**Enclosed desktop 3D printer (filament)**

**Who and why**
- Engineering offices and teaching workshops, buying through equipment dealers.
- Their open printers warp ABS parts in draughts and leave hot, moving parts within reach. They want an enclosed machine with the print in view.

**Must do**
- Print volume: 300 × 200 × 200 mm.
- Head speed 200 mm/s; height adjustment 10 mm/s.
- 1.75 mm filament, loaded and retracted at 50 mm/s; standard M6 nozzles.
- Carry a 3 kg print.
- Nozzle heater up to 275 °C, bed heater up to 110 °C.
- One control on the outside makes drives and heaters dead.
- A mains failure must not lose the job.

**Must fit**
- Bench space, door shut: at most 650 mm wide, 550 mm deep, 750 mm high.
- At most 45 kg, so that two people can lift it.
- 230 V mains, 700 W at most, through a standard IEC 60320 C13 cord.
- Indoor use at room temperature, with jobs that run overnight.

**Volume and money**
- 400 machines a year.
- Works cost: €1,400.
- Product-specific tooling: €20,000 in all.

**Who makes it**
- A small sheet-metal and machining shop.
- Two fitters assemble and test every machine.

**Design reasoning**

**What the brief demands of the machine**

The frame has x to the right, y to the rear and z up from the table. I take 3 m/s² for the head, which reaches 200 mm/s within 7 mm. The worst bed load is 3 kg (30 N) on a front corner.

**1. The head moves in X and Y, the bed only sinks**

- A bed that slides front to rear sweeps 210 + 200 = 410 mm. With a 130 mm electrics bay behind it and 57 mm for door and rear cover, the machine is 597 mm deep. The limit is 550.
- It would also shake a 3 kg print at every turn.
- So a beam carries the head over a 10 mm top plate. The 310 × 210 bed rises through a 316 × 236 well in that plate, with 3 mm free at each side.

**2. One motor pulls both ends of the beam**

- The Y rails are 340 mm apart. Two open-loop motors could lose steps separately and rack the beam. One double-shaft motor drives the left belt directly and the right one through an 8 mm cross shaft.
- Pulleys have 16 teeth at 3 mm pitch: 48 mm a turn, 250 rpm at 200 mm/s.
- Y needs about 2.4 kg × 3 m/s² = 7 N plus friction. The motor gives 0.55 N·m / 7.64 mm = 72 N peak, half of it lasting.
- 36 N at the right belt twists the shaft, with its 5 mm journal, by only 0.03 mm at the belt.
- X moves about 0.8 kg, so 2.4 N plus friction, against 27 N lasting.
- The beam is a 40 × 15 aluminium extrusion. The head's 8 N at mid-span bends it by about 0.01 mm.

**3. The bed hangs from one column**

- Screws at all four corners need three more nuts and alignment by the fitters. I use two rails 90 mm apart on one plate, with one Tr8 × 2 screw behind it.
- Lifted weight is about 6.3 kg, or 62 N. At half torque the screw gives 0.21 N·m × 2π / 2 mm × 0.3 = about 200 N.
- The thread's lead angle of 5° is below the friction angle, so the bed stays up without current.
- The price is droop. With 3 kg on a front corner, twist in the yoke alone lowers that corner, 91 mm outside the nearer arm, by about 0.5 mm.
- Four springs hold the bed against its levelling knobs with about 50 N each (8.1 N/mm × 6.2 mm). The corner load and the bed's weight put up to 47 N on one of them, so the bed just stays seated, unless that knob is backed off by more than 0.4 mm. A spring's rate scatters by about a tenth, which uses up this margin, so a stiffer spring must be chosen.

**4. The feed motor rides on the head**

- A remote motor would save 280 g, but X has force to spare, and a long tube adds slack to every retraction.
- The 11 mm toothed wheel sits on the motor shaft: 50 mm/s is 87 rpm, with 0.21 N·m / 5.5 mm = 38 N lasting. A sprung lever presses the filament on it with 22 N × 23.5 / 15.5 = 33 N.
- The stainless throat has a neck of 3 mm² over 4 mm. It leaks 16 W/mK × 3 mm² × 215 K / 4 mm = 2.6 W into a finned sink, which the head fan cools.
- The throat reaches 7.5 mm into the 12 mm heater block, so a nozzle with only 5 mm of thread seals on it with its shoulder 0.5 mm clear. If the throat reached in 6 mm, that nozzle would stop on the block 1 mm too early.
- About 3.4 mm of full thread then hold the short nozzle, with π × 6 × 3.4 × 2/3 = 43 mm² in shear. Tightening to 0.5 N·m pulls 0.5 N·m / (0.2 × 6 mm) = 420 N, and the melt adds 100 N at most. That makes 12 MPa, where 6061 at 275 °C still bears about 17. The manual therefore limits the nozzle to 0.5 N·m. It also has the heater block held fast meanwhile, as this torque would put 500 N·mm / 3.2 mm³ = about 157 MPa on the throat's neck, which would yield.
- Longer nozzles hang up to about 3 mm lower, where the bed would run into them before it trips its home switch. The manual therefore has the bed drawn down 3 mm by its four knobs before it homes again: 3 / 0.7 = 4.3 turns each, which raises the springs' force to about 75 N. The bed's travel stays, and so does the print height.

**5. The bed heats from the mains**

- A 350 W pad at 24 V would take all 14.6 A of the supply. A 230 V pad behind a solid-state relay leaves the supply to the drives.
- Warming 1.76 kg of aluminium by 90 K takes about 7 minutes before losses.
- Bed, carrier, frame and shell are therefore earthed.
- The electrics stand in a steel bay behind the chamber. Foam ducts let its fan breathe room air only.

**6. A welded shell, with formed trays for the large covers**

- An injection mould for the 449 × 590 door alone would exceed the €20,000. Door, rear cover and left cover are thermoformed ABS, which asks for 3° draft and round edges.
- The shell is six laser-cut sheets of 2 mm 430 stainless, welded and powder coated. Floor and roof have their right edge rolled to a 40 mm radius.
- A 33 × 5 bar behind the hinges runs from floor to roof and takes the twist when the door is pushed against its stop.
- The left wall is mostly opening. The fitters build the whole frame on the bench and slide it in.

**Making, at 400 a year**

- Top plate, Z plate and bed: 6061, faced on both sides from 12 mm plate, because rails or the first layer lie on them.
- Posts, motor angle, head carriage: sawn from stock profile or angle and drilled, so only cutting and holes are paid for. The beam is sawn too, but has its own section, whose extrusion die comes out of the tooling money.
- Z carriage, nut bracket, screw foot, yoke, bed arms, idler blocks and post, cheeks, belt clamps, extruder body, fan mount, lever and heater block: milled 6061.
- Shell, hinge bar, inner panel, plinth, base plate, bay parts, screen plate, carrier, window, vent cover and fan bracket: laser cut, and folded or rolled where needed.
- Sink, throat, nozzle, gear, bush, cross shaft: turned.
- Bought: five miniature 12 rails, four NEMA 17 motors, belts, pulleys, lead screw, fans, supply, relays, hinges, screen.

**Cables**

- Three chain cables serve the head. They run in a drag chain on the beam's rear shelf, then as a loom to the roof and down to the bay.
- The bed's mains cable is gripped at the carrier and at a gland in the inner panel, with a free loop between.

**Assembly and service**

1. Press in clinch nuts, weld and coat the shell; fit hinges, screen and the right wall's fittings.
2. Build the Z column, join it and the posts to the top plate, and add screw and Z motor.
3. Fit Y rails, drive and beam. Push the beam square against its two stops, then tighten the coupling.
4. Build the head, then fit bay lid, inner panel and bed.
5. Lay the base plate on the shell's floor, slide the frame in from the left, lower its two dowels into the floor, and bolt it down.
6. Fit the supply from behind, wire up, test the earth, and close bay, plinth, covers and door.

Belts are tightened at slotted idlers or at the slotted Z motor. The nozzle unscrews from below.

**Check against the brief**

- Print volume: met for printing; the axes travel 300, 200 and 200 mm. Not met for lifting out a print of full size.
- Head 200 mm/s, bed 10 mm/s, filament 50 mm/s: met on drive force and motor speed, at 250, 300 and 87 rpm; print quality at full speed to be tested.
- 1.75 mm filament: met; every bore on its way to the nozzle is at least 2 mm wide. M6 nozzles: met for threads of 5 mm and longer; the seal at 0.5 N·m is to be tested, also after long jobs at 275 °C, as the aluminium thread creeps.
- 3 kg print: met for strength. The corner load puts 30 N × 219 / 128 = 51 N on the nearer arm. That twists the yoke with 51 N × 204 mm / 745 mm³ = 14 MPa, of about 150 for 6061. With the bed's weight, the nearer Z block's ends take 14 N·m / 32 mm = 440 N, where the whole block is rated for 3.72 kN. The 0.5 mm corner droop is to be tested.
- 275 °C and 110 °C: to be tested.
- One control: met; a latching button breaks live, neutral and the battery's lead. There is no separate emergency stop.
- Mains failure: a battery holds the board for 20 s while it saves the job; to be tested.
- Print in view: met, through a 294 × 460 window.
- No draughts on the print: to be tested. The two slots through which the bed is carried stay open, so some of the bay fan's air can reach the chamber. The shut door also leaves a gap of 3.5 mm all round, and needs a seal.
- Size: met for the machine alone; 553 × 467 × 643 mm over handles, buttons and screw heads. The higher top plate has 750 − 643 = 107 mm to grow into. Whether the spool, on its loose holder behind the rear cover, fits the 550 − 467 = 83 mm left in depth is to be checked.
- Mass: planned at 38 kg, while my sum by assembly gives 40; to be weighed. Whether the left cover, of 3.5 mm ABS, bears half of that at its handle, about 200 N, has to be worked out.
- Power: met. The pad takes 350 W, and a 7.5 A fuse caps the board at 180 W. That leaves 170 W for the supply's losses and the battery's charger.
- C13 cord: met, by the C14 inlet in the right wall.
- Hot, moving parts out of reach: not met, as only a shut door keeps hands away from them. The door has no switch, so drives and heaters go on when it is opened. It needs a lock that holds without current, lets drives and heaters run only while it is shut, and opens only when the head stands still and nozzle and bed are cool to the touch; only a keyed service mode, with the drives dead, may heat the nozzle behind an open door, so that it can be changed. The user then waits for the bed after each job. How the lock cuts drives and heaters while the board stays live to watch them cool, and what it does when a sensor fails, has to be worked out.
- Overnight jobs: to be tested.
- Works cost and tooling: not costed. A priced parts list with the fitters' hours, and quotes for the tools, must be held against €1,400 and €20,000 before release. Formed trays, sawn profiles, one Y motor and one Z screw serve them.

**Weak spots**

- Under the top plate there is 332 − 150 = 182 mm above the lowered bed. The front posts stand 302 mm apart, so that a print 300 mm wide passes between them; in line with the rear posts they would leave only 294. Taller prints come out upwards through the well, and one that also fills the bed's rear edge meets the parked head. This last point can't stay, and the beam can't park farther back, as its travel ends 3 mm in front of the Z pulleys. So the top plate must stand more than 200 − 182 = 18 mm higher above the lowered bed, to let every print out forwards. The nozzle rises with it, so the bed needs as much more travel. What this asks of the Z rails, the lead screw, the shell and the cables has to be worked out.
- The steppers have no encoders, so a lost step goes unnoticed.
- If the bed jams on its way up, the Z motor's full torque puts about 390 N on the lead screw's lower 625 bearing. That is more than a ball bearing of this size should take along its axis, so it may need replacing afterwards. This stays open: the screw needs a thrust bearing, or the Z motor less current.
- The right-hand rails have no dowels; the fitter sets them parallel by running the carriage along.
- The ABS at the hinges should bear about 60 N at the door's edge against the stop; this is an estimate to be tested.

The model below doesn't have the door lock, the higher top plate, the stiffer bed springs, the door's seal or the relief for the lead screw's bearing yet. All of them hold up its release.

design.py (build123d, millimetres) builds the pieces and their assembly, and ends with product, the parts list, where each made piece names the folder of its shop programs. Its other words: bodies: what moves as one, the first standing still; joins: how the copies of a body hold; joints: a tree, each at 0 in the pose drawn; stops: copies that meet at the end of a range; couples: gears, screws, belts and cables; springs: their two ends; cables: drawn only; order: each copy with the way it comes from, and how far; show: about six seconds of the product at work; slings: cloth or cord fast to two bodies; bends: pressed aside as the other moves; carries: the load of its use; yearly: how many are made in a year; spec: the ratings, loads, sizes and flows of such a product; drives: what moves each axis; tools: tool points with their payload; unit: two parts of one bought reducer or screw; tolerances: datums, sizes and fits that matter, by piece. Part 1 of 4:

FILE: design.py
"""Enclosed desktop filament printer, 300 x 200 x 200: the head moves in X and Y on a top plate, the bed sinks below it."""

import math
from collections import namedtuple
from functools import cache

from build123d import *


# Shell: x = 0 is the middle of the front opening, y = 0 the front face
SHEET = 2
EDGE_BREAK = 0.3  # shell and plinth: cut edges that a hand meets are chamfered by this much before welding and coating
LEFT, RIGHT, DEPTH, BOTTOM, HEIGHT = -227, 283, 410, 50, 640
FLOOR, CEILING, MID_Y, MID_Z = BOTTOM + SHEET, HEIGHT - SHEET, DEPTH / 2, (BOTTOM + HEIGHT) / 2
CORNER, SEAM, SEAM_GAP = 40, 46, 0.6
OPENING_W, OPENING_H, OPENING_R = 375, 490, 20
SIDE_OPENING = (9, 401, 70, 614)  # the frame slides in through the left wall
REAR_SILL, BAY_OPENING = 345, (-184, 232, 64, 318)  # the rear panel's two openings
HINGE_BAR, BEAD_ROOM = (33, 5), 4
PLINTH_W, PLINTH_D, PLINTH_H, PLINTH_LIP = 436, 370, 25, 20
PLINTH_SCREWS, ACCESS = [(x, MID_Y + y) for x in (-204, 204) for y in (-130, 0, 130)], 10
FOOT_D, FOOT_TIP, FOOT_SEAT, FOOT_H = 38, 32, 7, BOTTOM - PLINTH_H
FEET = [(x, MID_Y + y) for x in (-191, 191) for y in (-159, 159)]
HANDLE_W, HANDLE_H, HANDLE_Z, HANDLE_CUT = 100, 41, 487, (92, 33)
POWER_BUTTON, LIGHT_BUTTON, INLET = (360, 308), (359, 209), (358, 114)  # y and z on the right wall
INLET_CUT, INLET_SCREWS = (27.5, 32), 40  # IEC 60320 C14 with a fuse drawer
USB_PORT, CARD_SLOT = (328, 263), (323.5, 206)
FLANGE_SCREW_Y, FLANGE_SCREW_Z = 311, (106, 164, 203, 279)
SCREEN_PLATE, SCREEN_PLATE_AT, SCREEN_PLATE_T = (154, 172), (141, 101), 3
SCREEN_AT, SCREEN_WINDOW, SCREEN_HOLES, SCREEN_CUT = (141, 87), (110, 67), (128, 76), (140, 90)  # the window frees a 5 inch panel's 108 x 64.8
PLATE_STUDS = [(SCREEN_PLATE_AT[0] + x, SCREEN_PLATE_AT[1] + y) for x in (-66, 66) for y in (-75, 75)]
SCREEN_STUDS = [(SCREEN_AT[0] + i * SCREEN_HOLES[0] / 2, SCREEN_AT[1] + j * SCREEN_HOLES[1] / 2) for i in (-1, 1) for j in (-1, 1)]
FEED_HOLE, SENSOR_PITCH, SENSOR_H = (-36, 310), 18, 24

# Formed trays: door, rear cover, left cover
TRAY_WALL, TRAY_DRAFT, TRAY_EDGE, TRAY_TRIM = 3.5, 3, 10, 0.5
DOOR_W, DOOR_H, DOOR_Z, DOOR_R, DOOR_ROOM, DOOR_GAP = 449, HEIGHT - BOTTOM, 342, 20, 22, 3
DOOR_HEEL = 7.4  # from the hinge pin to the door's left edge
DOOR_OPEN, DOOR_MOST, DOOR_NOTCH = 67, 120, (48, 14)  # the notches in the rim pass the hinges
WINDOW_W, WINDOW_H, WINDOW_R, PANE_LAP, PANE_T = 294, 460, 8, 14, 3
HINGE_X, HINGE_Y, HINGE_Z, HINGE_L, KNUCKLE_L, KNUCKLE_R = -207, -12, (171, 516), 45, 24, 3
HINGE_FOOT, HINGE_PITCH, LEAF_SCREW_X, LEAF_T = (12, 17.5), 30, 45, 5
LEAF_HEEL, LEAF_TOE = 4.5, LEAF_SCREW_X + 7  # the door leaf's plate spans the door's border, from the rim to the pane
HINGE_TAIL = (9.5, 4)  # the door leaf's tail stops on a ledge of the fixed leaf
MAGNET_X, MAGNET_Z, MAGNET_H = 420, (114, 564), 7
WAVE_WASHER = (4.3, 9, 0.5)  # keeps the door's screws and the earth lugs tight
DOOR_FACE = -DOOR_GAP - DOOR_ROOM - HINGE_Y  # the door's inner face, from the hinge pin
REAR_ROOM, SIDE_ROOM, SIDE_R, SIDE_EDGE = 20, 30, 12, 5
# The spool holder is a loose accessory, which its user hangs on the two upper screws of the rear cover, behind the feed hole
SPOOL_SCREWS = [(FEED_HOLE[0] + x, 612) for x in (-40, 40)]
REAR_STANDOFFS = [(x, z) for x in (-211, 255) for z in (110, MID_Z, 580)] + SPOOL_SCREWS
SIDE_STANDOFFS = [(y, z) for y in (60, 350) for z in (62, 625)]
VENTS, VENT_SLOT, VENT_PITCH = [(178, 260), (-140, 130), (-50, 130)], (50, 5), 10

# Fixed frame
PLATE_T, TOP = 10, 342
UNDER, DECK = TOP - PLATE_T, FLOOR + SHEET
BASE_PLATE = (-222, 196, 16, 318)
PLATE_X, PLATE_FRONT, PLATE_REAR = 188, 22, 364
WELL_X, WELL_FRONT, WELL_REAR = 158, 42, 278
POST, POST_X, POST_Y, POST_L, POST_THREAD = 20, (161, 157), (32, 302), UNDER - DECK, 13  # a print 300 wide passes between the front posts
POSTS = [(s * x, y) for s in (-1, 1) for x, y in zip(POST_X, POST_Y)]
PANEL_Y, PANEL_R, PANEL_LIP_Y, PANEL_SCREW_Y, PANEL_SCREW_Z = WELL_REAR, 20, 234, 243, (138, 222, 306)
SLOT_W, SLOT_Z, PANEL_STANDOFF_Z = 16, (64, 319), 326
PIN_D, PIN_L, RAIL_PIN_OUT, FRAME_PIN_X, FRAME_PIN_IN = 6, 12, 2.5, 56, 7  # ISO 2338 dowels

# Catalogue units: miniature 12 rail with long block, NEMA 17 motor, 625 bearing, toothed belts
RAIL_W, RAIL_H, RAIL_PITCH, RAIL_SEAT = 12, 8, 25, 3.5
BLOCK_H, BLOCK_GAP, BLOCK_W, BLOCK_L, BLOCK_STEEL, BLOCK_HOLES = 13, 3, 27, 45.4, 32.4, 20
MOTOR, MOTOR_HOLES, MOTOR_PILOT, MOTOR_SHAFT, MOTOR_L, Y_MOTOR_L, REAR_SHAFT = 42.3, 31, 22, 24, 40, 48, 14
SHAFT_D, SHAFT_FLAT = 5, 2
BEARING_D, BEARING_W, BEARING_SEAT = 16, 5, 15.99
Drive = namedtuple("Drive", "pitch teeth width land tooth back face flange lip hub")
HTD3 = Drive(3, 16, 9, 0.38, 1.17, 0.85, 10.3, 18, 1.2, 12)
GT2 = Drive(2, 20, 6, 0.25, 0.7, 0.38, 7, 16, 1, 16)
HUB_L = 7
BELT_R = HTD3.pitch * HTD3.teeth / (2 * math.pi)
BELT_BACK = BELT_R + HTD3.back
BELT_WAY, BELT_GRIP = HTD3.width + 0.4, HTD3.back + HTD3.land + 0.4  # the channel in which a clamp holds the belt
TOOTH_SLOT = (1.5, 0.6)  # the belt's teeth wedge in slots of this width and depth

# Travel, and where the axes stand
X_TRAVEL, Y_TRAVEL, Z_TRAVEL = 300, 200, 200
OVERRUN = 1  # from the far end of the X and Y travel to the stop
HEAD_X, HEAD_Y, BED_TOP = 18, 214, 150

# Y axis
Y_RAIL_X, Y_RAIL_Y, Y_RAIL_L = 170, 200, 290
BEAM_Y, BEAM_Z = HEAD_Y + 38, TOP + BLOCK_H
Y_BELT_X, Y_BELT_Z, Y_BELT_LENGTH = 200, BEAM_Z - BELT_BACK, 720
Y_IDLER_Y = 40
Y_SHAFT_Y = Y_IDLER_Y + (Y_BELT_LENGTH - HTD3.pitch * HTD3.teeth) / 2
IDLER_W, IDLER_BLOCK, IDLER_SCREWS = 14, (40, 24, 13), [(-18, -7), (-18, 7)]
IDLER_FACE = Y_BELT_X - IDLER_W / 2
Y_SWITCH_AT = (-31, 0.3)  # on the right idler block
CHEEK_T, CHEEK_SCREW_Y, CHEEK_HUB = 5, (330, 346), 8
CROSS_SHAFT_D, COUPLING_L, COUPLING_D = 8, 25, 20
COUPLING_X = -PLATE_X + Y_MOTOR_L + 2
CROSS_SHAFT_X = (COUPLING_X + 13, PLATE_X + CHEEK_T - CHEEK_HUB, 213)  # start, shoulder, end
Y_CLAMP, Y_CLAMP_PITCH = (22, 24, 7), 15
Y_STOP_X, Y_STOP_L = 150, 20

# X axis: the beam's origin is under its middle
BEAM_W, BEAM_H, BEAM_ENDS, BEAM_SHELF, SHELF_T = 40, 15, (-212, 237), 24, 3
GROOVE_Z, GROOVE_H, GROOVE_DEEP, BEAM_SINK = 6, 7, 4, 6
BEAM_TOP = BEAM_Z + BEAM_H
X_RAIL_L, X_BELT_LENGTH, X_IDLER_X = 352, 852, -188
X_MOTOR_X = X_IDLER_X + (X_BELT_LENGTH - HTD3.pitch * HTD3.teeth) / 2
CARRIAGE_Z, CARRIAGE_T, CARRIAGE_W, X_CLAMP_T = BEAM_TOP + BLOCK_H, 6, 44, 5
X_BELT_Z = CARRIAGE_Z + CARRIAGE_T + BELT_BACK
X_POST_T, X_POST_SCREWS, X_SWITCH_AT = 7, [(-16, -9), (-16, 9)], (5.7, 12)
ANGLE_T, ANGLE_FACE, ANGLE_SCREWS = 5, 12, [(-16, -11), (16, -11)]
ANGLE_LEGS, CARRIAGE_LEG = (30, 50), 75  # stock angles 50 x 30 x 5 and 75 x 75 x 6
FLAG_L = 40
CHAIN_Y, CHAIN_W, CHAIN_H, CHAIN_PITCH, CHAIN_BEND_X, CHAIN_POST = 31, 18, 10, 14, -92, 25
CHAIN_FIXED_X, CHAIN_HEAD_X = (50, 58), (-14, -6)
BEAM_CLAMP_AT, CONNECTOR_SEATS, CONNECTOR = (100, 25), [(9, 80), (22, 80)], (5, 27, 62, 76, 16)

# Z axis and bed
Z_RAIL_X, Z_RAIL_Z, Z_RAIL_L = 45, 188, 260
YOKE_Y, YOKE_T, YOKE_H, TONGUE_W, YOKE_PITCH = 268, 8, 40, 12, 24
Z_CARRIAGE_Y, Z_CARRIAGE = 284, (120, 8, 44)
Z_PLATE_Y, Z_PLATE_W, Z_PLATE_SCREW_X = Z_CARRIAGE_Y + Z_CARRIAGE[1] + BLOCK_H, 130, 28
Z_WINDOW, Z_SWITCH_Z = (32, 74, 302), 317.2
Z_SCREW_Y, Z_SCREW_D, Z_LEAD, Z_BELT_LENGTH, Z_BELT_SLIDE = 338, 8, 2, 300, 3
Z_MOTOR_X = (Z_BELT_LENGTH - GT2.pitch * GT2.teeth) / 2
Z_PULLEY_Z = TOP + 0.5
NUT_BRACKET, NUT_BRACKET_PITCH, NUT_CIRCLE, HOME_SCREW = (28, 16), 16, 16, (8, 319.5)
SCREW_FOOT, SCREW_FOOT_TOP, SCREW_FOOT_PITCH = (32, 12), 66, 20
BED_W, BED_D, BED_T, BED_Y = 310, 210, 10, 169
PAD, PATCH = (280, 150, 1.5), (-55, 45, 35, 65, 10.5)
BED_GAP, NUT_M4 = 24, 3.2
SPRING_D, SPRING_WIRE, SPRING_COILS, SPRING_L, SPRING_FREE = 8, 1.2, 8, BED_GAP - NUT_M4, 27
LEVELLERS = [(x, y) for x in (-97, 97) for y in (-90, 90)]
CARRIER, CARRIER_TOP = (208, 196, 5), BED_TOP - BED_T - BED_GAP
ARM_X, ARM_T, ARM_L, ARM_TIP, ARM_ROOT, ARM_SCREW_Y = 64, 8, 197, 11, 43, (-186, -100, -22)
ARM_TOP = CARRIER_TOP - CARRIER[2]
YOKE_Z = ARM_TOP - ARM_ROOT + YOKE_H / 2
STUD_L, STUD_IN = 50, 6

# Head: its origin lies on the filament's line, level with the feed gear
FEED_Z, FEED_X, GEAR_D = 437, 6, 11
BODY_FRONT, BODY_BACK, BODY_LOW, BODY_W, BODY_BAND, BODY_MID = -16, 9, -28, 42, -8, -5
COLUMN_X, COLUMN_TOP, BRIDGE_Z = 18.5, 19, 9
PIVOT, PINCH_X = (FEED_X - MOTOR_HOLES / 2, MOTOR_HOLES / 2), -5.6
LEVER_Y, LEVER_T, LEVER_Z, LEVER_H, LEVER_END, LEVER_SWING = -10.8, 10, 23, 6, 32, 6.3
LEVER_SPRING_X, LEVER_SPRING_D, LEVER_SPRING_WIRE, LEVER_SPRING_COILS, LEVER_SPRING_FREE = 14, 6.4, 0.9, 16, 40
BUSH_D, PIVOT_BORE, BUSH_COLLAR = 5, 5.05, (7, BODY_MID - LEVER_Y - LEVER_T / 2)
MOTOR_CORNERS = [(i * MOTOR_HOLES / 2, j * MOTOR_HOLES / 2) for i, j in ((-1, -1), (1, 1), (1, -1), (-1, 1))]
SINK_D, SINK_CORE, SINK_L, SINK_NOSE, FIN_T, FIN_GAP, FINS = 16, 10, 34.5, 5.5, 1.5, 1.5, 9
SINK_STUB, SINK_TIP, FUNNEL, FUNNEL_ANGLE = 22, (6.6, 4), 6, 60  # the stub ends in a funnel just under the feed gear
LINER_D, LINER_BORE, LINER_SEAT = 4, 4.1, 6  # PTFE tube 4 x 2, from the funnel down to the throat
THROAT_L, THROAT_HOT, THROAT_NECK, THROAT_WAIST, THROAT_BORE, FILAMENT_BORE = 22.5, 7.5, 4, 2.8, 2, 2.2  # a nozzle with 5 mm of thread seals on it
THROAT_MOUTH, POINT_SLOPE = 2.8, math.tan(math.radians(31))  # a drill's point leads the filament into the throat
MOUNT_T, PLENUM_D, PLENUM_DEEP, AIR_WAY_W, AIR_WAY_TOP = 5, 35, 3.5, 12, -10
HEAD_FRONT = BODY_FRONT - MOUNT_T
HEATER_BLOCK, HEATER_X, HEATER_Z, CARTRIDGE_X, CARTRIDGE_BORE = (20, 20, 12), -3, 355.5 - FEED_Z, -7.5, 6.05
NOZZLE_TIP, NOZZLE_HEX, NOZZLE_BORE = 4.9, 7, 0.4
NOZZLE_GAP = 0.5  # the shoulder stands clear of the block, so that the nozzle seals on the throat
NOZZLE_Z, CARTRIDGE_Z = HEATER_Z - NOZZLE_GAP, HEATER_Z + HEATER_BLOCK[2] / 2
COVER_T, COVER_X, COVER_W, COVER_Z, COVER_D, COVER_SCREW_Z, COVER_PITCH = 1.5, 3, 32, (-56, -29, -20.5), 28, -24.5, 18
COVER_LIP_Y = -6  # the cover's floor turns the air through the fins
DUCT_W, DUCT_Y, DUCT_TOP, DUCT_KNEE, DUCT_LEG, DUCT_SLOPE, DUCT_FAN = 26, -4.5, -32, -53, 33, 37, 17
DUCT_SCREWS = [(DUCT_Y, z) for z in (-37, -46)]
Fan = namedtuple("Fan", "side depth pitch hole bore hub")
HEAD_FAN, PART_FAN, BAY_FAN = Fan(40, 10, 32, 3.4, 37.4, 21), Fan(25, 10, 20, 2.8, 22.6, 14), Fan(60, 15, 50, 4.3, 57, 29)

# Electrics in the rear bay
BOARD, BOARD_T, BOARD_CORNER, BOARD_AT, BOARD_STANDOFF = (150, 120), 1.6, 2, (205.5, 231), 40
BOARD_HOLES = [(u, v) for u in (-64, 70) for v in (-55, 55)]
BOARD_POSTS = [(BOARD_AT[0] - u, BOARD_AT[1] + v) for u, v in BOARD_HOLES]
CARD_PEGS = [(1.1, (-52.55, -13.5)), (1.6, (-52.55, -34.5))]  # locate the SD socket
BOARD_Y = PANEL_Y + SHEET + BOARD_STANDOFF
PLUGS = {"screen": (-53, 53), "run-out": (-38, 53), "head": (-12, 53), "x motor": (16, 53), "y motor": (36, 53), "z motor": (56, 53),
         "x switch": (68, 6), "y switch": (68, -4), "z switch": (68, -14), "bed thermistor": (68, -24),
         "supply": (52, -53), "hold": (36, -53), "relay": (22, -53), "bay fan": (10, -53), "light": (-2, -53)}  # on the board, seen from the rear
SUPPLY, SUPPLY_AT, SUPPLY_PITCH = (215, 30, 115), (-72, 377), 150
RELAY_AT, RELAY_PITCH, RELAY_TERMINAL, POWER_RELAY_AT = (100, 125), 47.6, (22, 12.7, 25.5), (199, 125)
BATTERY_AT, BATTERY_PITCH = (345, 240), 116
EARTH_AT, PANEL_EARTH_AT, FRAME_EARTH_AT, LUG_T = (165, 375), (100, 75), (75, 357), 0.8  # the coat is masked round the earth points
BED_EARTH_AT, CARRIER_EARTH_AT = (147, 60), (80, 16)
SWITCH_PITCH, SWITCH_T, CLIP_H, CLAMP_T = 9.5, 6.4, 9, 3
BED_CABLE_D, BED_CABLE_Y, CARRIER_CLIP_X, GLAND_AT, SENSE_CLIP_AT = 6.4, 219, 94, (252, 150), (-123, 215)
P_CLIP_REACH, P_CLIP_AXIS = 10, 4.4
MOTOR_LOOP = (27, 6, 17)  # the X motor's lead from clamp to plug: beside and below the shaft, and above the motor
CONTACTS, CONTACT_PITCH = (30, 36, 45), (10, 22)  # behind the power button
BAY_T, LID_LEFT, LID_RIGHT, LID_FRONT, LID_REAR = 1.5, -204, RIGHT - SHEET - 1, PANEL_Y + SHEET + 0.5, DEPTH - SHEET - 1.5
LID_SCREWS = [(x, y) for x in (-179, 179) for y in (290, 312)] + [(-FRAME_EARTH_AT[0], FRAME_EARTH_AT[1])]
GROMMET_X, GROMMET_Y, ROOF_CLAMP_Y = 267, (388, 336), 300
LID_CLIP_X, LID_CLIP_Y = 213, 296  # a clip keeps the Y switch's lead down on the lid, where it crosses under the belt
BAY_BACK, BAY_SLOT, BAY_SLOT_PITCH = (-199, 247, 56, 326), (50, 3), 6
BAY_SCREWS = [(x, z) for x in (BAY_OPENING[0] - 9, BAY_OPENING[1] + 9) for z in (85, 190, 295)]
AIR_DUCT = (82, 62, 20)  # outside, inside and thickness

# The print on the bed: radius and height
VASE_AT, VASE_RIBS = (-13, 152), 36
VASE = [(42, 0), (60, 13), (75, 29), (80, 44), (74, 60), (58, 76), (40, 90), (25, 102), (19, 111), (22, 120), (28, 128), (25, 132)]

PX, NX, PY, NY, PZ, NZ = (1, 0, 0), (-1, 0, 0), (0, 1, 0), (0, -1, 0), (0, 0, 1), (0, 0, -1)
BASE = (Align.CENTER, Align.CENTER, Align.MIN)
PITCH = {2: 0.4, 2.5: 0.45, 3: 0.5, 4: 0.7, 5: 0.8, 6: 1, 8: 1.25}  # ISO metric coarse
CLEAR = {2: 2.4, 2.5: 2.9, 3: 3.4, 4: 4.5, 5: 5.5, 6: 6.6}  # ISO 273 medium
WIDE_M3 = 3.8  # takes up what welding and bending scatter
CLINCH = {3: (4.2, 6.3, 1.5), 4: (5.4, 7.9, 2), 6: (8.7, 11, 4)}  # self-clinching nuts: hole, body, height
CAP, BUTTON, SUNK, GRUB = "ISO4762", "ISO7380", "ISO10642", "ISO4026"


def facing(point, way, x=None):
    return Plane(point, x_dir=x, z_dir=way).location


def square(pitch, x=0, y=0):
    return [(x + i * pitch / 2, y + j * pitch / 2) for i in (-1, 1) for j in (-1, 1)]


def rail_holes(length):
    count = (length - 10) // RAIL_PITCH + 1
    return [(k - (count - 1) / 2) * RAIL_PITCH for k in range(count)]


def block(x0, x1, y0, y1, z0, z1, mode=Mode.ADD):
    with Locations(((x0 + x1) / 2, (y0 + y1) / 2, (z0 + z1) / 2)):
        Box(abs(x1 - x0), abs(y1 - y0), abs(z1 - z0), mode=mode)


def patch(x0, x1, y0, y1, r=0, mode=Mode.ADD):
    with Locations(((x0 + x1) / 2, (y0 + y1) / 2)):
        RectangleRounded(x1 - x0, y1 - y0, r, mode=mode) if r else Rectangle(x1 - x0, y1 - y0, mode=mode)


def round_at(sketch, radius, *points):
    fillet([min(sketch.vertices(), key=lambda v: math.dist((v.X, v.Y), p)) for p in points], radius)


def boss(d, length, way, *points, mode=Mode.ADD):
    with Locations(*[facing(p, way) for p in points]):
        Cylinder(d / 2, length, align=BASE, mode=mode)


def hole(d, depth, way, *points):
    boss(d, depth, way, *points, mode=Mode.SUBTRACT)


def tapped(d, depth, way, *points):
    """A blind thread, drilled two and a half pitches deeper."""
    hole(d, depth, way, *points)
    hole(d - PITCH[d], depth + 2.5 * PITCH[d], way, *points)


def mouth(d, wide, way, *points):
    """A countersink or lead-in of 90 degrees."""
    with Locations(*[facing(p, way) for p in points]):
        Cone(wide / 2, d / 2, (wide - d) / 2, align=BASE, mode=Mode.SUBTRACT)


def counterbored(d, depth, sink, way, *points):
    hole(CLEAR[d], depth, way, *points)
    hole({3: 6.5, 4: 7.5, 5: 9.5}[d], sink, way, *points)


def countersunk(d, depth, way, *points):
    hole(CLEAR[d], depth, way, *points)
    mouth(CLEAR[d], 2.24 * d, way, *points)


def bearing_seat(depth, way, point):
    """N7 seat for a 625 bearing, with a shoulder for its outer ring."""
    hole(BEARING_SEAT, BEARING_W, way, point)
    hole(BEARING_D - 3, depth, way, point)
    mouth(BEARING_SEAT, BEARING_D + 0.8, way, point)


def tooth_slots(floor, first, count):
    """Slots across a belt at its pitch, count on each side of the first; the belt runs along the floor's x."""
    with BuildSketch(floor) as slots:
        with Locations(*[(first + k * HTD3.pitch, 0) for k in range(-count, count + 1)]):
            SlotOverall(HTD3.width + 0.2, TOOTH_SLOT[0], rotation=90)
    extrude(slots.sketch, TOOTH_SLOT[1], dir=floor.z_dir, mode=Mode.SUBTRACT)


def turned(*outline, mode=Mode.ADD):
    with BuildSketch(Plane.XZ) as section:
        Polygon(*outline, align=None)
    revolve(section.sketch, Axis.Z, mode=mode)


def hexagon(across, z0, z1, mode=Mode.ADD):
    with BuildSketch(Plane.XY.offset(z0)) as section:
        RegularPolygon(across / 2, 6, major_radius=False)
    extrude(section.sketch, z1 - z0, mode=mode)


# ---------------------------------------------------------------- shell


def shell_outline(inset=0):
    with BuildSketch() as outline:
        patch(LEFT, RIGHT - inset, BOTTOM + inset, HEIGHT - inset)
        fillet(outline.vertices().group_by(Axis.X)[-1], CORNER - inset)
    return outline.sketch


def end_panel(sill):
    with BuildPart() as panel:
        with BuildSketch(Plane.XZ):
            add(shell_outline())
            patch(-OPENING_W / 2, OPENING_W / 2, sill, MID_Z + OPENING_H / 2, OPENING_R, Mode.SUBTRACT)
        extrude(amount=-SHEET)
    return panel.part


def wrap(z0, z1):
    """The part of the shell's skin between two heights."""
    with BuildPart() as skin:
        with BuildSketch(Plane.XZ.offset(-SHEET)):
            add(shell_outline())
            add(shell_outline(SHEET), mode=Mode.SUBTRACT)
            patch(LEFT, RIGHT, z0, z1, mode=Mode.INTERSECT)
        extrude(amount=2 * SHEET - DEPTH)
    return skin.part


HINGE_SCREWS = [(HINGE_X + sum(HINGE_FOOT) / 2, z + s * HINGE_PITCH / 2) for z in HINGE_Z for s in (-1, 1)]
FRAME_SCREWS = POSTS + [(s * Z_PLATE_SCREW_X, Z_PLATE_Y + PLATE_T / 2) for s in (-1, 1)]
SUPPLY_SCREWS = [(SUPPLY_AT[0] + s * SUPPLY_PITCH / 2, SUPPLY_AT[1]) for s in (-1, 1)]
FRAME_PINS = [(s * FRAME_PIN_X, Z_PLATE_Y + PLATE_T / 2) for s in (-1, 1)]
BATTERY_STUDS = [(BATTERY_AT[0], BATTERY_AT[1] + s * BATTERY_PITCH / 2) for s in (-1, 1)]
PANEL_STUDS = [(x + s * RELAY_PITCH / 2, z) for x, z in (POWER_RELAY_AT, RELAY_AT) for s in (-1, 1)] + [PANEL_EARTH_AT]
SENSOR_SCREWS = [(FEED_HOLE[0], FEED_HOLE[1] + s * SENSOR_PITCH / 2) for s in (-1, 1)]
ROOF_STUDS = [(X_MOTOR_X + s * MOTOR_HOLES / 2, ROOF_CLAMP_Y) for s in (-1, 1)]


def make_front_panel():
    with BuildPart() as panel:
        add(end_panel(MID_Z - OPENING_H / 2))
        hole(CLEAR[3], SHEET, PY, *[(x, 0, z) for x, z in HINGE_SCREWS])
    return panel.part


def make_hinge_bar():
    """Stands behind the hinges from floor to roof, and takes the twist of a door that is pushed against its stop."""
    wide, thick = HINGE_BAR
    with BuildPart() as bar:
        block(LEFT + SHEET + BEAD_ROOM, LEFT + SHEET + BEAD_ROOM + wide, SHEET, SHEET + thick, FLOOR, CEILING)
        hole(WIDE_M3, thick, PY, *[(x, SHEET, z) for x, z in HINGE_SCREWS])
    return bar.part


def make_rear_panel():
    with BuildPart() as panel:
        add(end_panel(REAR_SILL))
        with BuildSketch(Plane.XZ):  # a driver reaches every terminal of the bay through this opening
            patch(*BAY_OPENING, r=4)
        extrude(amount=-SHEET, mode=Mode.SUBTRACT)
        hole(CLINCH[4][0], SHEET, PY, *[(x, 0, z) for x, z in REAR_STANDOFFS + BAY_SCREWS])
    return panel.part


def make_floor():
    with BuildPart() as floor:
        add(wrap(BOTTOM, BOTTOM + SEAM))
        hole(CLEAR[5], SHEET, PZ, *[(x, y, BOTTOM) for x, y in FRAME_SCREWS])
        hole(CLEAR[6], SHEET, PZ, *[(x, y, BOTTOM) for x, y in FRAME_PINS])
        hole(CLEAR[4], SHEET, PZ, *[(x, y, BOTTOM) for x, y in SUPPLY_SCREWS])
        hole(CLINCH[4][0], SHEET, PZ, *[(x, y, BOTTOM) for x, y in PLINTH_SCREWS])
        hole(4, SHEET, PZ, (*EARTH_AT, BOTTOM))  # for a clinch stud
    return floor.part


def make_roof():
    with BuildPart() as roof:
        add(wrap(HEIGHT - SEAM, HEIGHT))
        with BuildSketch(Plane.XY.offset(CEILING)):
            with Locations(SCREEN_AT):
                RectangleRounded(*SCREEN_CUT, 3)
        extrude(amount=SHEET, mode=Mode.SUBTRACT)
        hole(CLEAR[3], SHEET, PZ, *[(x, y, CEILING) for x, y in PLATE_STUDS + SENSOR_SCREWS])
        hole(5.5, SHEET, PZ, (*FEED_HOLE, CEILING))
        hole(3, SHEET, PZ, *[(x, y, CEILING) for x, y in ROOF_STUDS])  # for clinch studs, flush under the coat
    return roof.part


def make_right_wall():
    inner = RIGHT - SHEET
    with BuildPart() as wall:
        with BuildSketch(Plane.YZ.offset(inner)):
            patch(SHEET, DEPTH - SHEET, BOTTOM + SEAM + SEAM_GAP, HEIGHT - SEAM - SEAM_GAP)
            for at, size, r in (((MID_Y, HANDLE_Z), HANDLE_CUT, 2), (INLET, INLET_CUT, 2), (USB_PORT, (13, 14), 1), (CARD_SLOT, (3.5, 28), 1)):
                with Locations(at):
                    RectangleRounded(*size, r, mode=Mode.SUBTRACT)
        extrude(amount=SHEET)
        hole(22.2, SHEET, PX, (inner, *POWER_BUTTON))
        hole(12.2, SHEET, PX, (inner, *LIGHT_BUTTON))
        hole(WIDE_M3, SHEET, PX, *[(inner, FLANGE_SCREW_Y, z) for z in FLANGE_SCREW_Z])
        hole(CLEAR[3], SHEET, PX, *[(inner, INLET[0] + s * INLET_SCREWS / 2, INLET[1]) for s in (-1, 1)])
    return wall.part


def make_left_wall():
    with BuildPart() as wall:
        with BuildSketch(Plane.YZ.offset(LEFT)):
            patch(SHEET, DEPTH - SHEET, FLOOR, CEILING)
            patch(*SIDE_OPENING, r=8, mode=Mode.SUBTRACT)
        extrude(amount=SHEET)
        hole(CLINCH[4][0], SHEET, PX, *[(LEFT, y, z) for y, z in SIDE_STANDOFFS])
    return wall.part


def folded(outline, thickness, radius):
    """The section of a bent sheet along its middle line, with this inner radius."""
    with BuildSketch() as section:
        with BuildLine():
            FilletPolyline(*outline, radius=radius + thickness / 2)
            offset(amount=thickness / 2, side=Side.BOTH)
        make_face()
        for end, before in ((outline[0], outline[1]), (outline[-1], outline[-2])):  # square ends
            with Locations(Location(end, math.degrees(math.atan2(end[1] - before[1], end[0] - before[0])))):
                Rectangle(thickness, 2 * thickness, align=(Align.MIN, Align.CENTER), mode=Mode.SUBTRACT)
    return section.sketch


def make_plinth():
    """A tray with four walls; the two side walls turn in, and are screwed to the floor from below."""
    x, y, low, high, bend = (PLINTH_W - SHEET) / 2, (PLINTH_D - SHEET) / 2, SHEET / 2, PLINTH_H - SHEET / 2, 2 * SHEET
    lip = PLINTH_W / 2 - PLINTH_LIP
    with BuildPart() as plinth:
        with BuildSketch(Plane.XZ):
            add(folded([(-lip, high), (-x, high), (-x, low), (x, low), (x, high), (lip, high)], SHEET, SHEET))
        extrude(amount=PLINTH_D / 2 - bend - SHEET, both=True)
        with BuildSketch(Plane.YZ):
            add(folded([(-y, PLINTH_H), (-y, low), (y, low), (y, PLINTH_H)], SHEET, SHEET))
        extrude(amount=PLINTH_W / 2 - bend - SHEET, both=True)
        with BuildSketch(Plane.XZ.offset(PLINTH_D / 2), Plane.XZ.offset(SHEET - PLINTH_D / 2)):  # ears that close the corners
            patch(-PLINTH_W / 2, PLINTH_W / 2, bend + SHEET, PLINTH_H)
        extrude(amount=-SHEET)
        hole(CLINCH[6][0], SHEET, PZ, *[(fx, fy - MID_Y, 0) for fx, fy in FEET])
        hole(CLEAR[4], SHEET, NZ, *[(sx, sy - MID_Y, PLINTH_H) for sx, sy in PLINTH_SCREWS])
        hole(ACCESS, SHEET, PZ, *[(sx, sy - MID_Y, 0) for sx, sy in PLINTH_SCREWS + SUPPLY_SCREWS])  # a driver's way
    return plinth.part


def make_screen_plate():
    with BuildPart() as plate:
        with BuildSketch():
            RectangleRounded(*SCREEN_PLATE, 4)
            with Locations(Vector(SCREEN_AT) - Vector(SCREEN_PLATE_AT)):
                RectangleRounded(*SCREEN_WINDOW, 2, mode=Mode.SUBTRACT)
        extrude(amount=SCREEN_PLATE_T)
        hole(3, SCREEN_PLATE_T, PZ, *[Vector(p) - Vector(SCREEN_PLATE_AT) for p in PLATE_STUDS + SCREEN_STUDS])  # for clinch studs
    return plate.part


# ---------------------------------------------------------------- formed trays: rim on z = 0, face above


def tray_form(width, height, room, corners, inset):
    """The outside of a tray, or with inset = its wall the room within."""
    with BuildPart() as form:
        with BuildSketch() as rim:
            Rectangle(width - 2 * inset, height - 2 * inset)
            left, right = rim.vertices().group_by(Axis.X)
            fillet(left, corners[0] - inset)
            fillet(rim.vertices().group_by(Axis.X)[-1], corners[1] - inset)
        extrude(amount=room + TRAY_WALL - inset, taper=TRAY_DRAFT)
        fillet(form.edges().group_by(Axis.Z)[-1], TRAY_EDGE - inset)
    return form.part


def door_form(inset=0):
    return tray_form(DOOR_W, DOOR_H, DOOR_ROOM, (DOOR_R, DOOR_R), inset)


def rear_form(inset=0):
    return tray_form(RIGHT - LEFT, HEIGHT - BOTTOM, REAR_ROOM, (CORNER, TRAY_EDGE + 4), inset)


def side_form(inset=0):
    with BuildPart() as form:
        with BuildSketch():
            Rectangle(DEPTH - 2 * inset, HEIGHT - BOTTOM - 2 * inset)
        extrude(amount=SIDE_ROOM + TRAY_WALL - inset, taper=TRAY_DRAFT)
        fillet(form.edges().filter_by(Axis.Y).group_by(Axis.Z)[-1], SIDE_R - inset)
        ends = form.faces().filter_by(lambda f: abs(f.normal_at().Y) > 0.9)
        fillet([e for f in ends for e in f.edges() if e.center().Z > 0.1], SIDE_EDGE + TRAY_WALL / 2 - inset)
    return form.part


def tray(form):
    """The formed skin, its rim trimmed to stand clear of the shell."""
    with BuildPart() as skin:
        add(form())
        add(form(TRAY_WALL), mode=Mode.SUBTRACT)
        split(bisect_by=Plane.XY.offset(TRAY_TRIM))
    return skin.part


DOOR_MID = DOOR_W / 2 - DOOR_HEEL
LEAF_SCREWS = [(LEAF_SCREW_X, z + s * HINGE_PITCH / 2) for z in HINGE_Z for s in (-1, 1)]
MAGNETS = [(MAGNET_X, z) for z in MAGNET_Z]
SIDE_SCREWS = SIDE_STANDOFFS + [(PANEL_SCREW_Y, z) for z in PANEL_SCREW_Z]


def make_door():
    with BuildPart() as door:
        add(tray(door_form))
        with BuildSketch(Plane.XY.offset(DOOR_ROOM)):
            RectangleRounded(WINDOW_W, WINDOW_H, WINDOW_R)
        extrude(amount=TRAY_WALL, mode=Mode.SUBTRACT)
        for z in HINGE_Z:
            block(-DOOR_W / 2, 2 * TRAY_WALL - DOOR_W / 2, z - DOOR_Z - DOOR_NOTCH[0] / 2, z - DOOR_Z + DOOR_NOTCH[0] / 2, 0, DOOR_NOTCH[1], Mode.SUBTRACT)
        hole(CLEAR[4], TRAY_WALL, PZ, *[(x - DOOR_MID, z - DOOR_Z, DOOR_ROOM) for x, z in LEAF_SCREWS + MAGNETS])
    return door.part


def make_window():
    with BuildPart() as pane:
        with BuildSketch():
            RectangleRounded(WINDOW_W + 2 * PANE_LAP, WINDOW_H + 2 * PANE_LAP, WINDOW_R + PANE_LAP)
        extrude(amount=PANE_T)
    return pane.part


def make_rear_cover():
    middle = (LEFT + RIGHT) / 2
    with BuildPart() as cover:
        add(tray(rear_form))
        with BuildSketch(Plane.XY.offset(REAR_ROOM)):  # air in at the fan, out at the supply
            with Locations(*[(middle - x, z - MID_Z) for x, z in VENTS]):
                with GridLocations(0, VENT_PITCH, 1, 6):
                    SlotOverall(*VENT_SLOT)
        extrude(amount=TRAY_WALL, mode=Mode.SUBTRACT)
        hole(5.5, TRAY_WALL, PZ, *[(middle - x, z - MID_Z, REAR_ROOM) for x, z in REAR_STANDOFFS])
    return cover.part


def make_left_cover():
    with BuildPart() as cover:
        add(tray(side_form))
        with BuildSketch(Plane.XY.offset(SIDE_ROOM)):  # for the second handle
            with Locations((0, HANDLE_Z - MID_Z)):
                RectangleRounded(*HANDLE_CUT, 2)
        extrude(amount=TRAY_WALL, mode=Mode.SUBTRACT)
        hole(5.5, TRAY_WALL, PZ, *[(MID_Y - y, z - MID_Z, SIDE_ROOM) for y, z in SIDE_SCREWS])
    return cover.part


# ---------------------------------------------------------------- fixed frame

Y_RAIL_SCREWS = [(s * Y_RAIL_X, Y_RAIL_Y + y) for s in (-1, 1) for y in rail_holes(Y_RAIL_L)]
Z_RAIL_SCREWS = [(s * Z_RAIL_X, Z_RAIL_Z + z) for s in (-1, 1) for z in rail_holes(Z_RAIL_L)]
IDLER_BLOCK_SCREWS = [(s * (IDLER_FACE + x), Y_IDLER_Y + y) for s in (-1, 1) for x, y in IDLER_SCREWS]
Z_MOTOR_SCREWS = square(MOTOR_HOLES, Z_MOTOR_X, Z_SCREW_Y)
CHEEK_Z = TOP - PLATE_T / 2
# The X rail and the left Y and Z rail lie against two dowels; the right ones are set parallel by running the carriage along
PIN_BESIDE = (RAIL_W + PIN_D) / 2
Y_RAIL_PINS, Z_RAIL_PINS = [(-Y_RAIL_X - PIN_BESIDE, y) for y in (80, 270)], [(-Z_RAIL_X - PIN_BESIDE, z) for z in (85, 290)]
X_RAIL_PINS = [(x, -PIN_BESIDE) for x in (-140, 140)]
Y_STOPS = [(s * Y_STOP_X, BEAM_Y - HEAD_Y + BED_Y + Y_TRAVEL / 2 + OVERRUN + BEAM_W / 2 + 3.5) for s in (-1, 1)]


def make_base_plate():
    """The chamber's black bottom, on which the frame stands."""
    with BuildPart() as plate:
        with BuildSketch(Plane.XY.offset(FLOOR)):
            patch(*BASE_PLATE, r=5)
        extrude(amount=SHEET)
        hole(CLEAR[5], SHEET, PZ, *[(x, y, FLOOR) for x, y in FRAME_SCREWS])
        hole(CLEAR[6], SHEET, PZ, *[(x, y, FLOOR) for x, y in FRAME_PINS])
        hole(CLINCH[4][1] + 0.6, SHEET, PZ, *[(x, y, FLOOR) for x, y in PLINTH_SCREWS[:2]])  # two nuts of the floor locate it
    return plate.part


def make_top_plate():
    notch = (-PLATE_X + Y_MOTOR_L + 6, Y_SHAFT_Y - 23)  # room for the Y motor
    with BuildPart() as plate:
        with BuildSketch() as outline:
            patch(-PLATE_X, PLATE_X, PLATE_FRONT, PLATE_REAR)
            patch(-PLATE_X, notch[0], notch[1], PLATE_REAR, mode=Mode.SUBTRACT)
            round_at(outline, 5.5, notch)
            patch(-WELL_X, WELL_X, WELL_FRONT, WELL_REAR, r=5.5, mode=Mode.SUBTRACT)
            with Locations((Z_MOTOR_X, Z_SCREW_Y)):  # the Z motor and the Y idlers slide to tighten their belts
                SlotCenterToCenter(Z_BELT_SLIDE, MOTOR_PILOT + 0.2, mode=Mode.SUBTRACT)
            with Locations(*Z_MOTOR_SCREWS):
                SlotCenterToCenter(Z_BELT_SLIDE, CLEAR[3], mode=Mode.SUBTRACT)
            with Locations(*IDLER_BLOCK_SCREWS):
                SlotCenterToCenter(4, CLEAR[3], rotation=90, mode=Mode.SUBTRACT)
        extrude(amount=-PLATE_T)
        countersunk(5, PLATE_T, NZ, *FRAME_SCREWS)
        hole(3, PLATE_T, NZ, *Y_RAIL_SCREWS)
        bearing_seat(PLATE_T, PZ, (0, Z_SCREW_Y, -PLATE_T))
        hole(PIN_D, PLATE_T, NZ, *Y_RAIL_PINS)
        tapped(4, 7, NZ, *Y_STOPS)
        tapped(4, 7, PZ, *[(x, y, -PLATE_T) for x, y in LID_SCREWS + [FRAME_EARTH_AT]])
        for s in (-1, 1):
            tapped(4, 9, (-s, 0, 0), *[(s * PLATE_X, y, CHEEK_Z - TOP) for y in CHEEK_SCREW_Y])
    return plate.part


def post_section():
    """20 x 20 structural profile, slot 6."""
    half = POST / 2
    with BuildSketch() as section:
        RectangleRounded(POST, POST, 1.5)
        with PolarLocations(0, 4):
            Polygon((half, -3.1), (half, 3.1), (8.2, 3.1), (8.2, 5.5), (6.7, 5.5), (4, 2.8), (4, -2.8), (6.7, -5.5), (8.2, -5.5), (8.2, -3.1), align=None,
                    mode=Mode.SUBTRACT)
        Circle((5 - PITCH[5]) / 2, mode=Mode.SUBTRACT)
    return section.sketch


def make_post():
    with BuildPart() as post:
        extrude(post_section(), POST_L)
        hole(5, POST_THREAD, PZ, (0, 0, 0))
        hole(5, POST_THREAD, NZ, (0, 0, POST_L))
    return post.part


def make_inner_panel():
    """The bay's front wall: the left edge curves forward, the right edge folds back."""
    low, high, middle, flange_end = DECK + 0.5, UNDER - 0.5, PANEL_Y + SHEET / 2, FLANGE_SCREW_Y + 6
    left, right = LEFT + SHEET / 2, RIGHT - 1.5 * SHEET
    with BuildPart() as panel:
        with BuildSketch(Plane.XY.offset(low)):
            add(folded([(left, PANEL_LIP_Y), (left, middle), (0, middle)], SHEET, PANEL_R))
            add(folded([(0, middle), (right, middle), (right, flange_end)], SHEET, SHEET))
        extrude(amount=high - low)
        block(LEFT, LEFT + PANEL_R + 2 * SHEET, PANEL_LIP_Y, PANEL_Y + SHEET, low, SIDE_OPENING[2] + 1, Mode.SUBTRACT)  # clears the left wall's sill
        with BuildSketch(Plane.XZ.offset(-PANEL_Y)):  # follows the floor's round corner
            patch(RIGHT - CORNER - 4, RIGHT, low, BOTTOM + SEAM)
            patch(0, RIGHT - 4 * SHEET, low, high, r=CORNER - 5, mode=Mode.SUBTRACT)
        extrude(amount=PANEL_Y - flange_end, mode=Mode.SUBTRACT)
        with BuildSketch(Plane.XZ.offset(-PANEL_Y)):
            for s in (-1, 1):
                patch(s * Z_RAIL_X - SLOT_W / 2, s * Z_RAIL_X + SLOT_W / 2, *SLOT_Z, r=1)
        extrude(amount=-SHEET, mode=Mode.SUBTRACT)
        hole(WIDE_M3, SHEET, PY, *[(s * Z_RAIL_X, PANEL_Y, PANEL_STANDOFF_Z) for s in (-1, 1)], *[(x, PANEL_Y, z) for x, z in BOARD_POSTS])
        hole(4, SHEET, PY, *[(x, PANEL_Y, z) for x, z in PANEL_STUDS])  # for clinch studs
        hole(12.2, SHEET, PY, (GLAND_AT[0], PANEL_Y, GLAND_AT[1]))  # for an M12 cable gland
        hole(CLEAR[4], SHEET, PX, *[(LEFT, PANEL_SCREW_Y, z) for z in PANEL_SCREW_Z])
        hole(CLINCH[3][0], SHEET, NX, *[(RIGHT - SHEET, FLANGE_SCREW_Y, z) for z in FLANGE_SCREW_Z])
    return panel.part


def make_bay_lid():
    """Shuts the bay from the top plate's edges to the shell, and folds down as its left wall."""
    low, left, cheek_y = UNDER - BAY_T, LID_LEFT + BAY_T / 2, CHEEK_SCREW_Y[0] - 9
    cheek_x, step = PLATE_X + CHEEK_T + 1, (LID_RIGHT - 1.5, FLANGE_SCREW_Y + 7)
    with BuildPart() as lid:
        with BuildSketch(Plane.XZ.offset(-LID_FRONT)):
            add(folded([(left, DECK + 3), (left, low + BAY_T / 2), (LID_RIGHT, low + BAY_T / 2)], BAY_T, BAY_T))
        extrude(amount=LID_FRONT - LID_REAR)
        with BuildSketch(Plane.XY.offset(low)):
            patch(-Y_RAIL_X, Y_RAIL_X, PANEL_Y, PLATE_REAR - 14)  # here the top plate is the lid
            patch(Z_MOTOR_X - 26, Y_RAIL_X, PANEL_Y, PLATE_REAR - 3)
            patch(-cheek_x - 3, Y_MOTOR_L - PLATE_X + 1, cheek_y, Y_SHAFT_Y + 22.5, r=1)  # the Y motor and the two cheeks fill their openings
            patch(cheek_x - CHEEK_HUB - 2, cheek_x, cheek_y, Y_SHAFT_Y + 12.5, r=1)
            Polygon((step[0] - 2, LID_FRONT), (RIGHT, LID_FRONT), (RIGHT, step[1]), step, (step[0], LID_FRONT + 2), align=None)  # the inner panel's flange
        extrude(amount=BAY_T, mode=Mode.SUBTRACT)
        hole(CLEAR[4], BAY_T, PZ, *[(x, y, low) for x, y in LID_SCREWS + [FRAME_EARTH_AT]])
        hole(RUBBER_GROMMET_HOLE, BAY_T, PZ, *[(GROMMET_X, y, low) for y in GROMMET_Y])
        hole(4, BAY_T, PX, *[(LID_LEFT, y, z) for y, z in BATTERY_STUDS])  # for clinch studs
    return lid.part


def make_bay_back():
    """The steel back of the bay; its fan blows at the stepper drivers, and the air leaves past the supply."""
    with BuildPart() as back:
        with BuildSketch(Plane.XZ):
            patch(*BAY_BACK, r=3)
            with Locations(*VENTS[1:]):
                with GridLocations(0, BAY_SLOT_PITCH, 1, 10):
                    SlotOverall(*BAY_SLOT, mode=Mode.SUBTRACT)
        extrude(amount=-BAY_T)
        hole(BAY_FAN.bore, BAY_T, PY, (VENTS[0][0], 0, VENTS[0][1]))
        hole(CLINCH[4][0], BAY_T, PY, *[(x, 0, z) for x, z in square(BAY_FAN.pitch, *VENTS[0])])
        hole(5, BAY_T, PY, *[(x, 0, z) for x, z in BAY_SCREWS])
    return back.part


def make_air_duct():
    """A foam frame from the bay's back to a vent of the rear cover, which squeezes it: the bay breathes room air only."""
    outside, inside, thick = AIR_DUCT
    with BuildPart() as duct:
        with BuildSketch():
            RectangleRounded(outside, outside, 6)
            RectangleRounded(inside, inside, 3, mode=Mode.SUBTRACT)
        extrude(amount=thick)
    return duct.part


# ---------------------------------------------------------------- Z axis and bed

FOOT_SCREWS = [(s * SCREW_FOOT_PITCH / 2, SCREW_FOOT_TOP - SCREW_FOOT[1] / 2) for s in (-1, 1)]
Z_BLOCK_SCREWS = [p for s in (-1, 1) for p in square(BLOCK_HOLES, s * Z_RAIL_X)]
TONGUE_SCREWS = [(i * Z_RAIL_X, j * YOKE_PITCH / 2) for i in (-1, 1) for j in (-1, 1)]
ARM_ROOT_SCREWS = [(i * ARM_X, j * YOKE_PITCH / 2) for i in (-1, 1) for j in (-1, 1)]
NUT_SCREWS = square(NUT_CIRCLE / math.sqrt(2))
NUT_BRACKET_Y, Z_PLATE_BACK = Z_CARRIAGE_Y + Z_CARRIAGE[1], Z_PLATE_Y + PLATE_T

def make_z_plate():
    """Carries both Z rails; its origin is the middle of its front face, at table level."""
    with BuildPart() as plate:
        with BuildSketch(Plane.XZ):
            patch(-Z_PLATE_W / 2, Z_PLATE_W / 2, DECK, UNDER)
            patch(-Z_WINDOW[0] / 2, Z_WINDOW[0] / 2, *Z_WINDOW[1:], r=5.5, mode=Mode.SUBTRACT)
        extrude(amount=-PLATE_T)
        hole(3, PLATE_T, PY, *[(x, 0, z) for x, z in Z_RAIL_SCREWS], *[(s * Z_RAIL_X, 0, PANEL_STANDOFF_Z) for s in (-1, 1)])
        hole(CLEAR[4], PLATE_T, PY, *[(x, 0, z) for x, z in FOOT_SCREWS])
        hole(PIN_D, PLATE_T, PY, *[(x, 0, z) for x, z in Z_RAIL_PINS])
        hole(PIN_D, FRAME_PIN_IN + 1, PZ, *[(x, PLATE_T / 2, DECK) for x, _ in FRAME_PINS])
        with Locations(*[(x, PLATE_T / 2, DECK + FRAME_PIN_IN + 1) for x, _ in FRAME_PINS]):  # the drill's point above the reamed seat
            Cone(PIN_D / 2, 0.2, (PIN_D / 2 - 0.2) * POINT_SLOPE, align=BASE, mode=Mode.SUBTRACT)
        tapped(2, 5, NY, *[(s * SWITCH_PITCH / 2, PLATE_T, Z_SWITCH_Z) for s in (-1, 1)])
        for z, way in ((DECK, PZ), (UNDER, NZ)):
            tapped(5, 12, way, *[(s * Z_PLATE_SCREW_X, PLATE_T / 2, z) for s in (-1, 1)])
    return plate.part


def make_z_carriage():
    wide, thick, high = Z_CARRIAGE
    with BuildPart() as plate:
        block(-wide / 2, wide / 2, 0, thick, -high / 2, high / 2)
        counterbored(3, thick, 3.2, PY, *[(x, 0, z) for x, z in Z_BLOCK_SCREWS])
        counterbored(4, thick, 4.2, PY, *[(s * NUT_BRACKET_PITCH / 2, 0, 0) for s in (-1, 1)])
        hole(5, thick, PY, *[(x, 0, z) for x, z in TONGUE_SCREWS])
    return plate.part


def make_nut_bracket():
    """Reaches from the Z carriage through the Z plate to the lead screw, whose axis is its origin."""
    wide, high = NUT_BRACKET
    root = NUT_BRACKET_Y - Z_SCREW_Y
    with BuildPart() as bracket:
        with BuildSketch():
            patch(-wide / 2, wide / 2, root, 0)
            Circle(wide / 2)
        extrude(amount=high / 2, both=True)
        hole(10.8, high, PZ, (0, 0, -high / 2))  # the nut floats onto the screw's line before it is tightened
        mouth(10.8, 11.4, PZ, (0, 0, -high / 2))
        tapped(3, 8, PZ, *[(x, y, -high / 2) for x, y in square(NUT_CIRCLE / math.sqrt(2))])
        tapped(3, 10, NZ, (HOME_SCREW[0], HOME_SCREW[1] - Z_SCREW_Y, high / 2))
        tapped(4, 10, PY, *[(s * NUT_BRACKET_PITCH / 2, root, 0) for s in (-1, 1)])
    return bracket.part


def make_screw_foot():
    wide, high = SCREW_FOOT
    root = Z_PLATE_BACK - Z_SCREW_Y
    with BuildPart() as foot:
        with BuildSketch():
            patch(-wide / 2, wide / 2, root, 0)
            Circle(wide / 2)
        extrude(amount=-high)
        bearing_seat(high, NZ, (0, 0, 0))
        tapped(4, 11, PY, *[(x, root, z - SCREW_FOOT_TOP) for x, z in FOOT_SCREWS])
    return foot.part


def make_yoke():
    """Joins the two arms in front of the inner panel; its tongues pass through the slots."""
    reach = Z_CARRIAGE_Y - YOKE_Y
    with BuildPart() as yoke:
        block(-ARM_X - 6, ARM_X + 6, 0, YOKE_T, -YOKE_H / 2, YOKE_H / 2)
        for s in (-1, 1):
            block(s * Z_RAIL_X - TONGUE_W / 2, s * Z_RAIL_X + TONGUE_W / 2, YOKE_T, reach, -YOKE_H / 2, YOKE_H / 2)
        hole(CLEAR[5], reach, PY, *[(x, 0, z) for x, z in TONGUE_SCREWS])
        counterbored(4, YOKE_T, 4.2, NY, *[(x, YOKE_T, z) for x, z in ARM_ROOT_SCREWS])
    return yoke.part


def make_bed_arm():
    """Its origin is the top of its root."""
    with BuildPart() as arm:
        with BuildSketch(Plane.YZ) as outline:
            Polygon((0, 0), (-ARM_L, 0), (-ARM_L, -ARM_TIP), (-30, -ARM_ROOT), (0, -ARM_ROOT), align=None)
            round_at(outline, 4, (-ARM_L, -ARM_TIP))
        extrude(amount=ARM_T / 2, both=True)
        tapped(4, 8, NZ, *[(0, y, 0) for y in ARM_SCREW_Y])
        tapped(4, 10, NY, *[(0, 0, YOKE_Z - ARM_TOP + s * YOKE_PITCH / 2) for s in (-1, 1)])
    return arm.part


CARRIER_SCREWS = [(s * ARM_X, YOKE_Y + y) for s in (-1, 1) for y in ARM_SCREW_Y]


def make_carrier():
    with BuildPart() as plate:
        with BuildSketch():
            RectangleRounded(*CARRIER[:2], 3)
        extrude(amount=-CARRIER[2])
        hole(CLEAR[4], CARRIER[2], NZ, *LEVELLERS, *[(x, y - BED_Y) for x, y in CARRIER_SCREWS])
        hole(3, CARRIER[2], NZ, (CARRIER_CLIP_X, BED_CABLE_Y - P_CLIP_REACH - BED_Y))
        hole(4, CARRIER[2], NZ, CARRIER_EARTH_AT)
    return plate.part


def make_bed():
    with BuildPart() as bed:
        with BuildSketch():
            RectangleRounded(BED_W, BED_D, 2)
        extrude(amount=-BED_T)
        tapped(4, STUD_IN + 0.6, PZ, *[(x, y, -BED_T) for x, y in LEVELLERS + [BED_EARTH_AT]])
    return bed.part


def coil(outer, wire, length):
    with BuildPart() as spring:
        boss(outer, length, PZ, (0, 0, 0))
        hole(outer - 2 * wire, length, PZ, (0, 0, 0))
    return spring.part


def make_bed_spring():
    return coil(SPRING_D, SPRING_WIRE, SPRING_L)


# ---------------------------------------------------------------- Y axis


def make_idler_block():
    """Its origin is under the face that carries the idler, on the axle's line."""
    long, wide, high = IDLER_BLOCK
    with BuildPart() as part:
        block(-long, 0, -wide / 2, wide / 2, 0, high)
        tapped(5, 12, NX, (0, 0, Y_BELT_Z - TOP))
        tapped(3, 7, PZ, *IDLER_SCREWS)
        tapped(2, 5, NZ, *[(Y_SWITCH_AT[0] + s * SWITCH_PITCH / 2, Y_SWITCH_AT[1], high) for s in (-1, 1)])
    return part.part


def cheek_arm():
    """The arm by which a cheek lies on the top plate's edge; the origin is on the Y drive's axis."""
    patch(CHEEK_SCREW_Y[0] - 8 - Y_SHAFT_Y, 0, *CHEEK_ARM_Z)


CHEEK_ARM_Z = (UNDER - 2 - Y_BELT_Z, TOP + 2 - Y_BELT_Z)
CHEEK_HOLES = [(y - Y_SHAFT_Y, CHEEK_Z - Y_BELT_Z) for y in CHEEK_SCREW_Y]


def make_motor_cheek():
    half = 21.5
    with BuildPart() as cheek:
        with BuildSketch(Plane.YZ) as outline:
            cheek_arm()
            RectangleRounded(2 * half, 2 * half, 2)
            round_at(outline, 2.2, *[(-half, z) for z in CHEEK_ARM_Z])
        extrude(amount=-CHEEK_T)
        hole(MOTOR_PILOT + 0.1, CHEEK_T, NX, (0, 0, 0))
        mouth(MOTOR_PILOT + 0.1, MOTOR_PILOT + 0.9, NX, (0, 0, 0))
        hole(CLEAR[3], CHEEK_T, NX, *[(0, y, z) for y, z in MOTOR_CORNERS])
        countersunk(4, CHEEK_T, PX, *[(-CHEEK_T, y, z) for y, z in CHEEK_HOLES])
    return cheek.part


def make_bearing_cheek():
    low, step = CHEEK_ARM_Z[0], PLATE_REAR + 0.5 - Y_SHAFT_Y
    with BuildPart() as cheek:
        with BuildSketch(Plane.YZ) as outline:
            cheek_arm()
            patch(step, -step, low, -step)
            round_at(outline, 4, (-step, low), (-step, -step))
            round_at(outline, 2.2, (step, CHEEK_ARM_Z[1]))
        extrude(amount=CHEEK_T)
        with BuildSketch(Plane.YZ) as hub:
            patch(step, -step, low, -step)
            round_at(hub, 4, (-step, low), (-step, -step))
        extrude(amount=CHEEK_T - CHEEK_HUB)
        bearing_seat(CHEEK_HUB, PX, (CHEEK_T - CHEEK_HUB, 0, 0))
        countersunk(4, CHEEK_T, NX, *[(CHEEK_T, y, z) for y, z in CHEEK_HOLES])
    return cheek.part


CROSS_SHAFT_L, JOURNAL_L = CROSS_SHAFT_X[2] - CROSS_SHAFT_X[0], CROSS_SHAFT_X[2] - CROSS_SHAFT_X[1]
FLAT_L = 11


def make_cross_shaft():
    """Its plain end turns in the slackened coupling, so that the beam can be set square."""
    r, j, shoulder = CROSS_SHAFT_D / 2, SHAFT_D / 2, CROSS_SHAFT_L - JOURNAL_L
    with BuildPart() as shaft:
        turned((0, 0), (r - 0.5, 0), (r, 0.5), (r, shoulder), (j, shoulder), (j, CROSS_SHAFT_L - 0.5), (j - 0.5, CROSS_SHAFT_L), (0, CROSS_SHAFT_L))
        block(SHAFT_FLAT, r, -r, r, CROSS_SHAFT_L - FLAT_L, CROSS_SHAFT_L, Mode.SUBTRACT)
    return shaft.part


def make_y_belt_clamp():
    """Holds the belt's upper run by its teeth against the beam's underside."""
    wide, long, high = Y_CLAMP
    with BuildPart() as clamp:
        block(-wide / 2, wide / 2, -long / 2, long / 2, -high, 0)
        block(-BELT_WAY / 2, BELT_WAY / 2, -long / 2, long / 2, -BELT_GRIP, 0, Mode.SUBTRACT)
        tooth_slots(Plane((0, 0, -BELT_GRIP), PY, NZ), (Y_IDLER_Y - BEAM_Y) % HTD3.pitch, 3)
        hole(3, high, NZ, *[(s * Y_CLAMP_PITCH / 2, 0, 0) for s in (-1, 1)])
    return clamp.part


# ---------------------------------------------------------------- X axis

Y_BLOCK_SCREWS = [p for s in (-1, 1) for p in square(BLOCK_HOLES, s * Y_RAIL_X)]
Y_CLAMP_SCREWS = [(i * Y_BELT_X + j * Y_CLAMP_PITCH / 2, 0) for i in (-1, 1) for j in (-1, 1)]
BEAM_FITTINGS = [(X_IDLER_X + x, y) for x, y in X_POST_SCREWS] + [(X_MOTOR_X + x, y) for x, y in ANGLE_SCREWS]
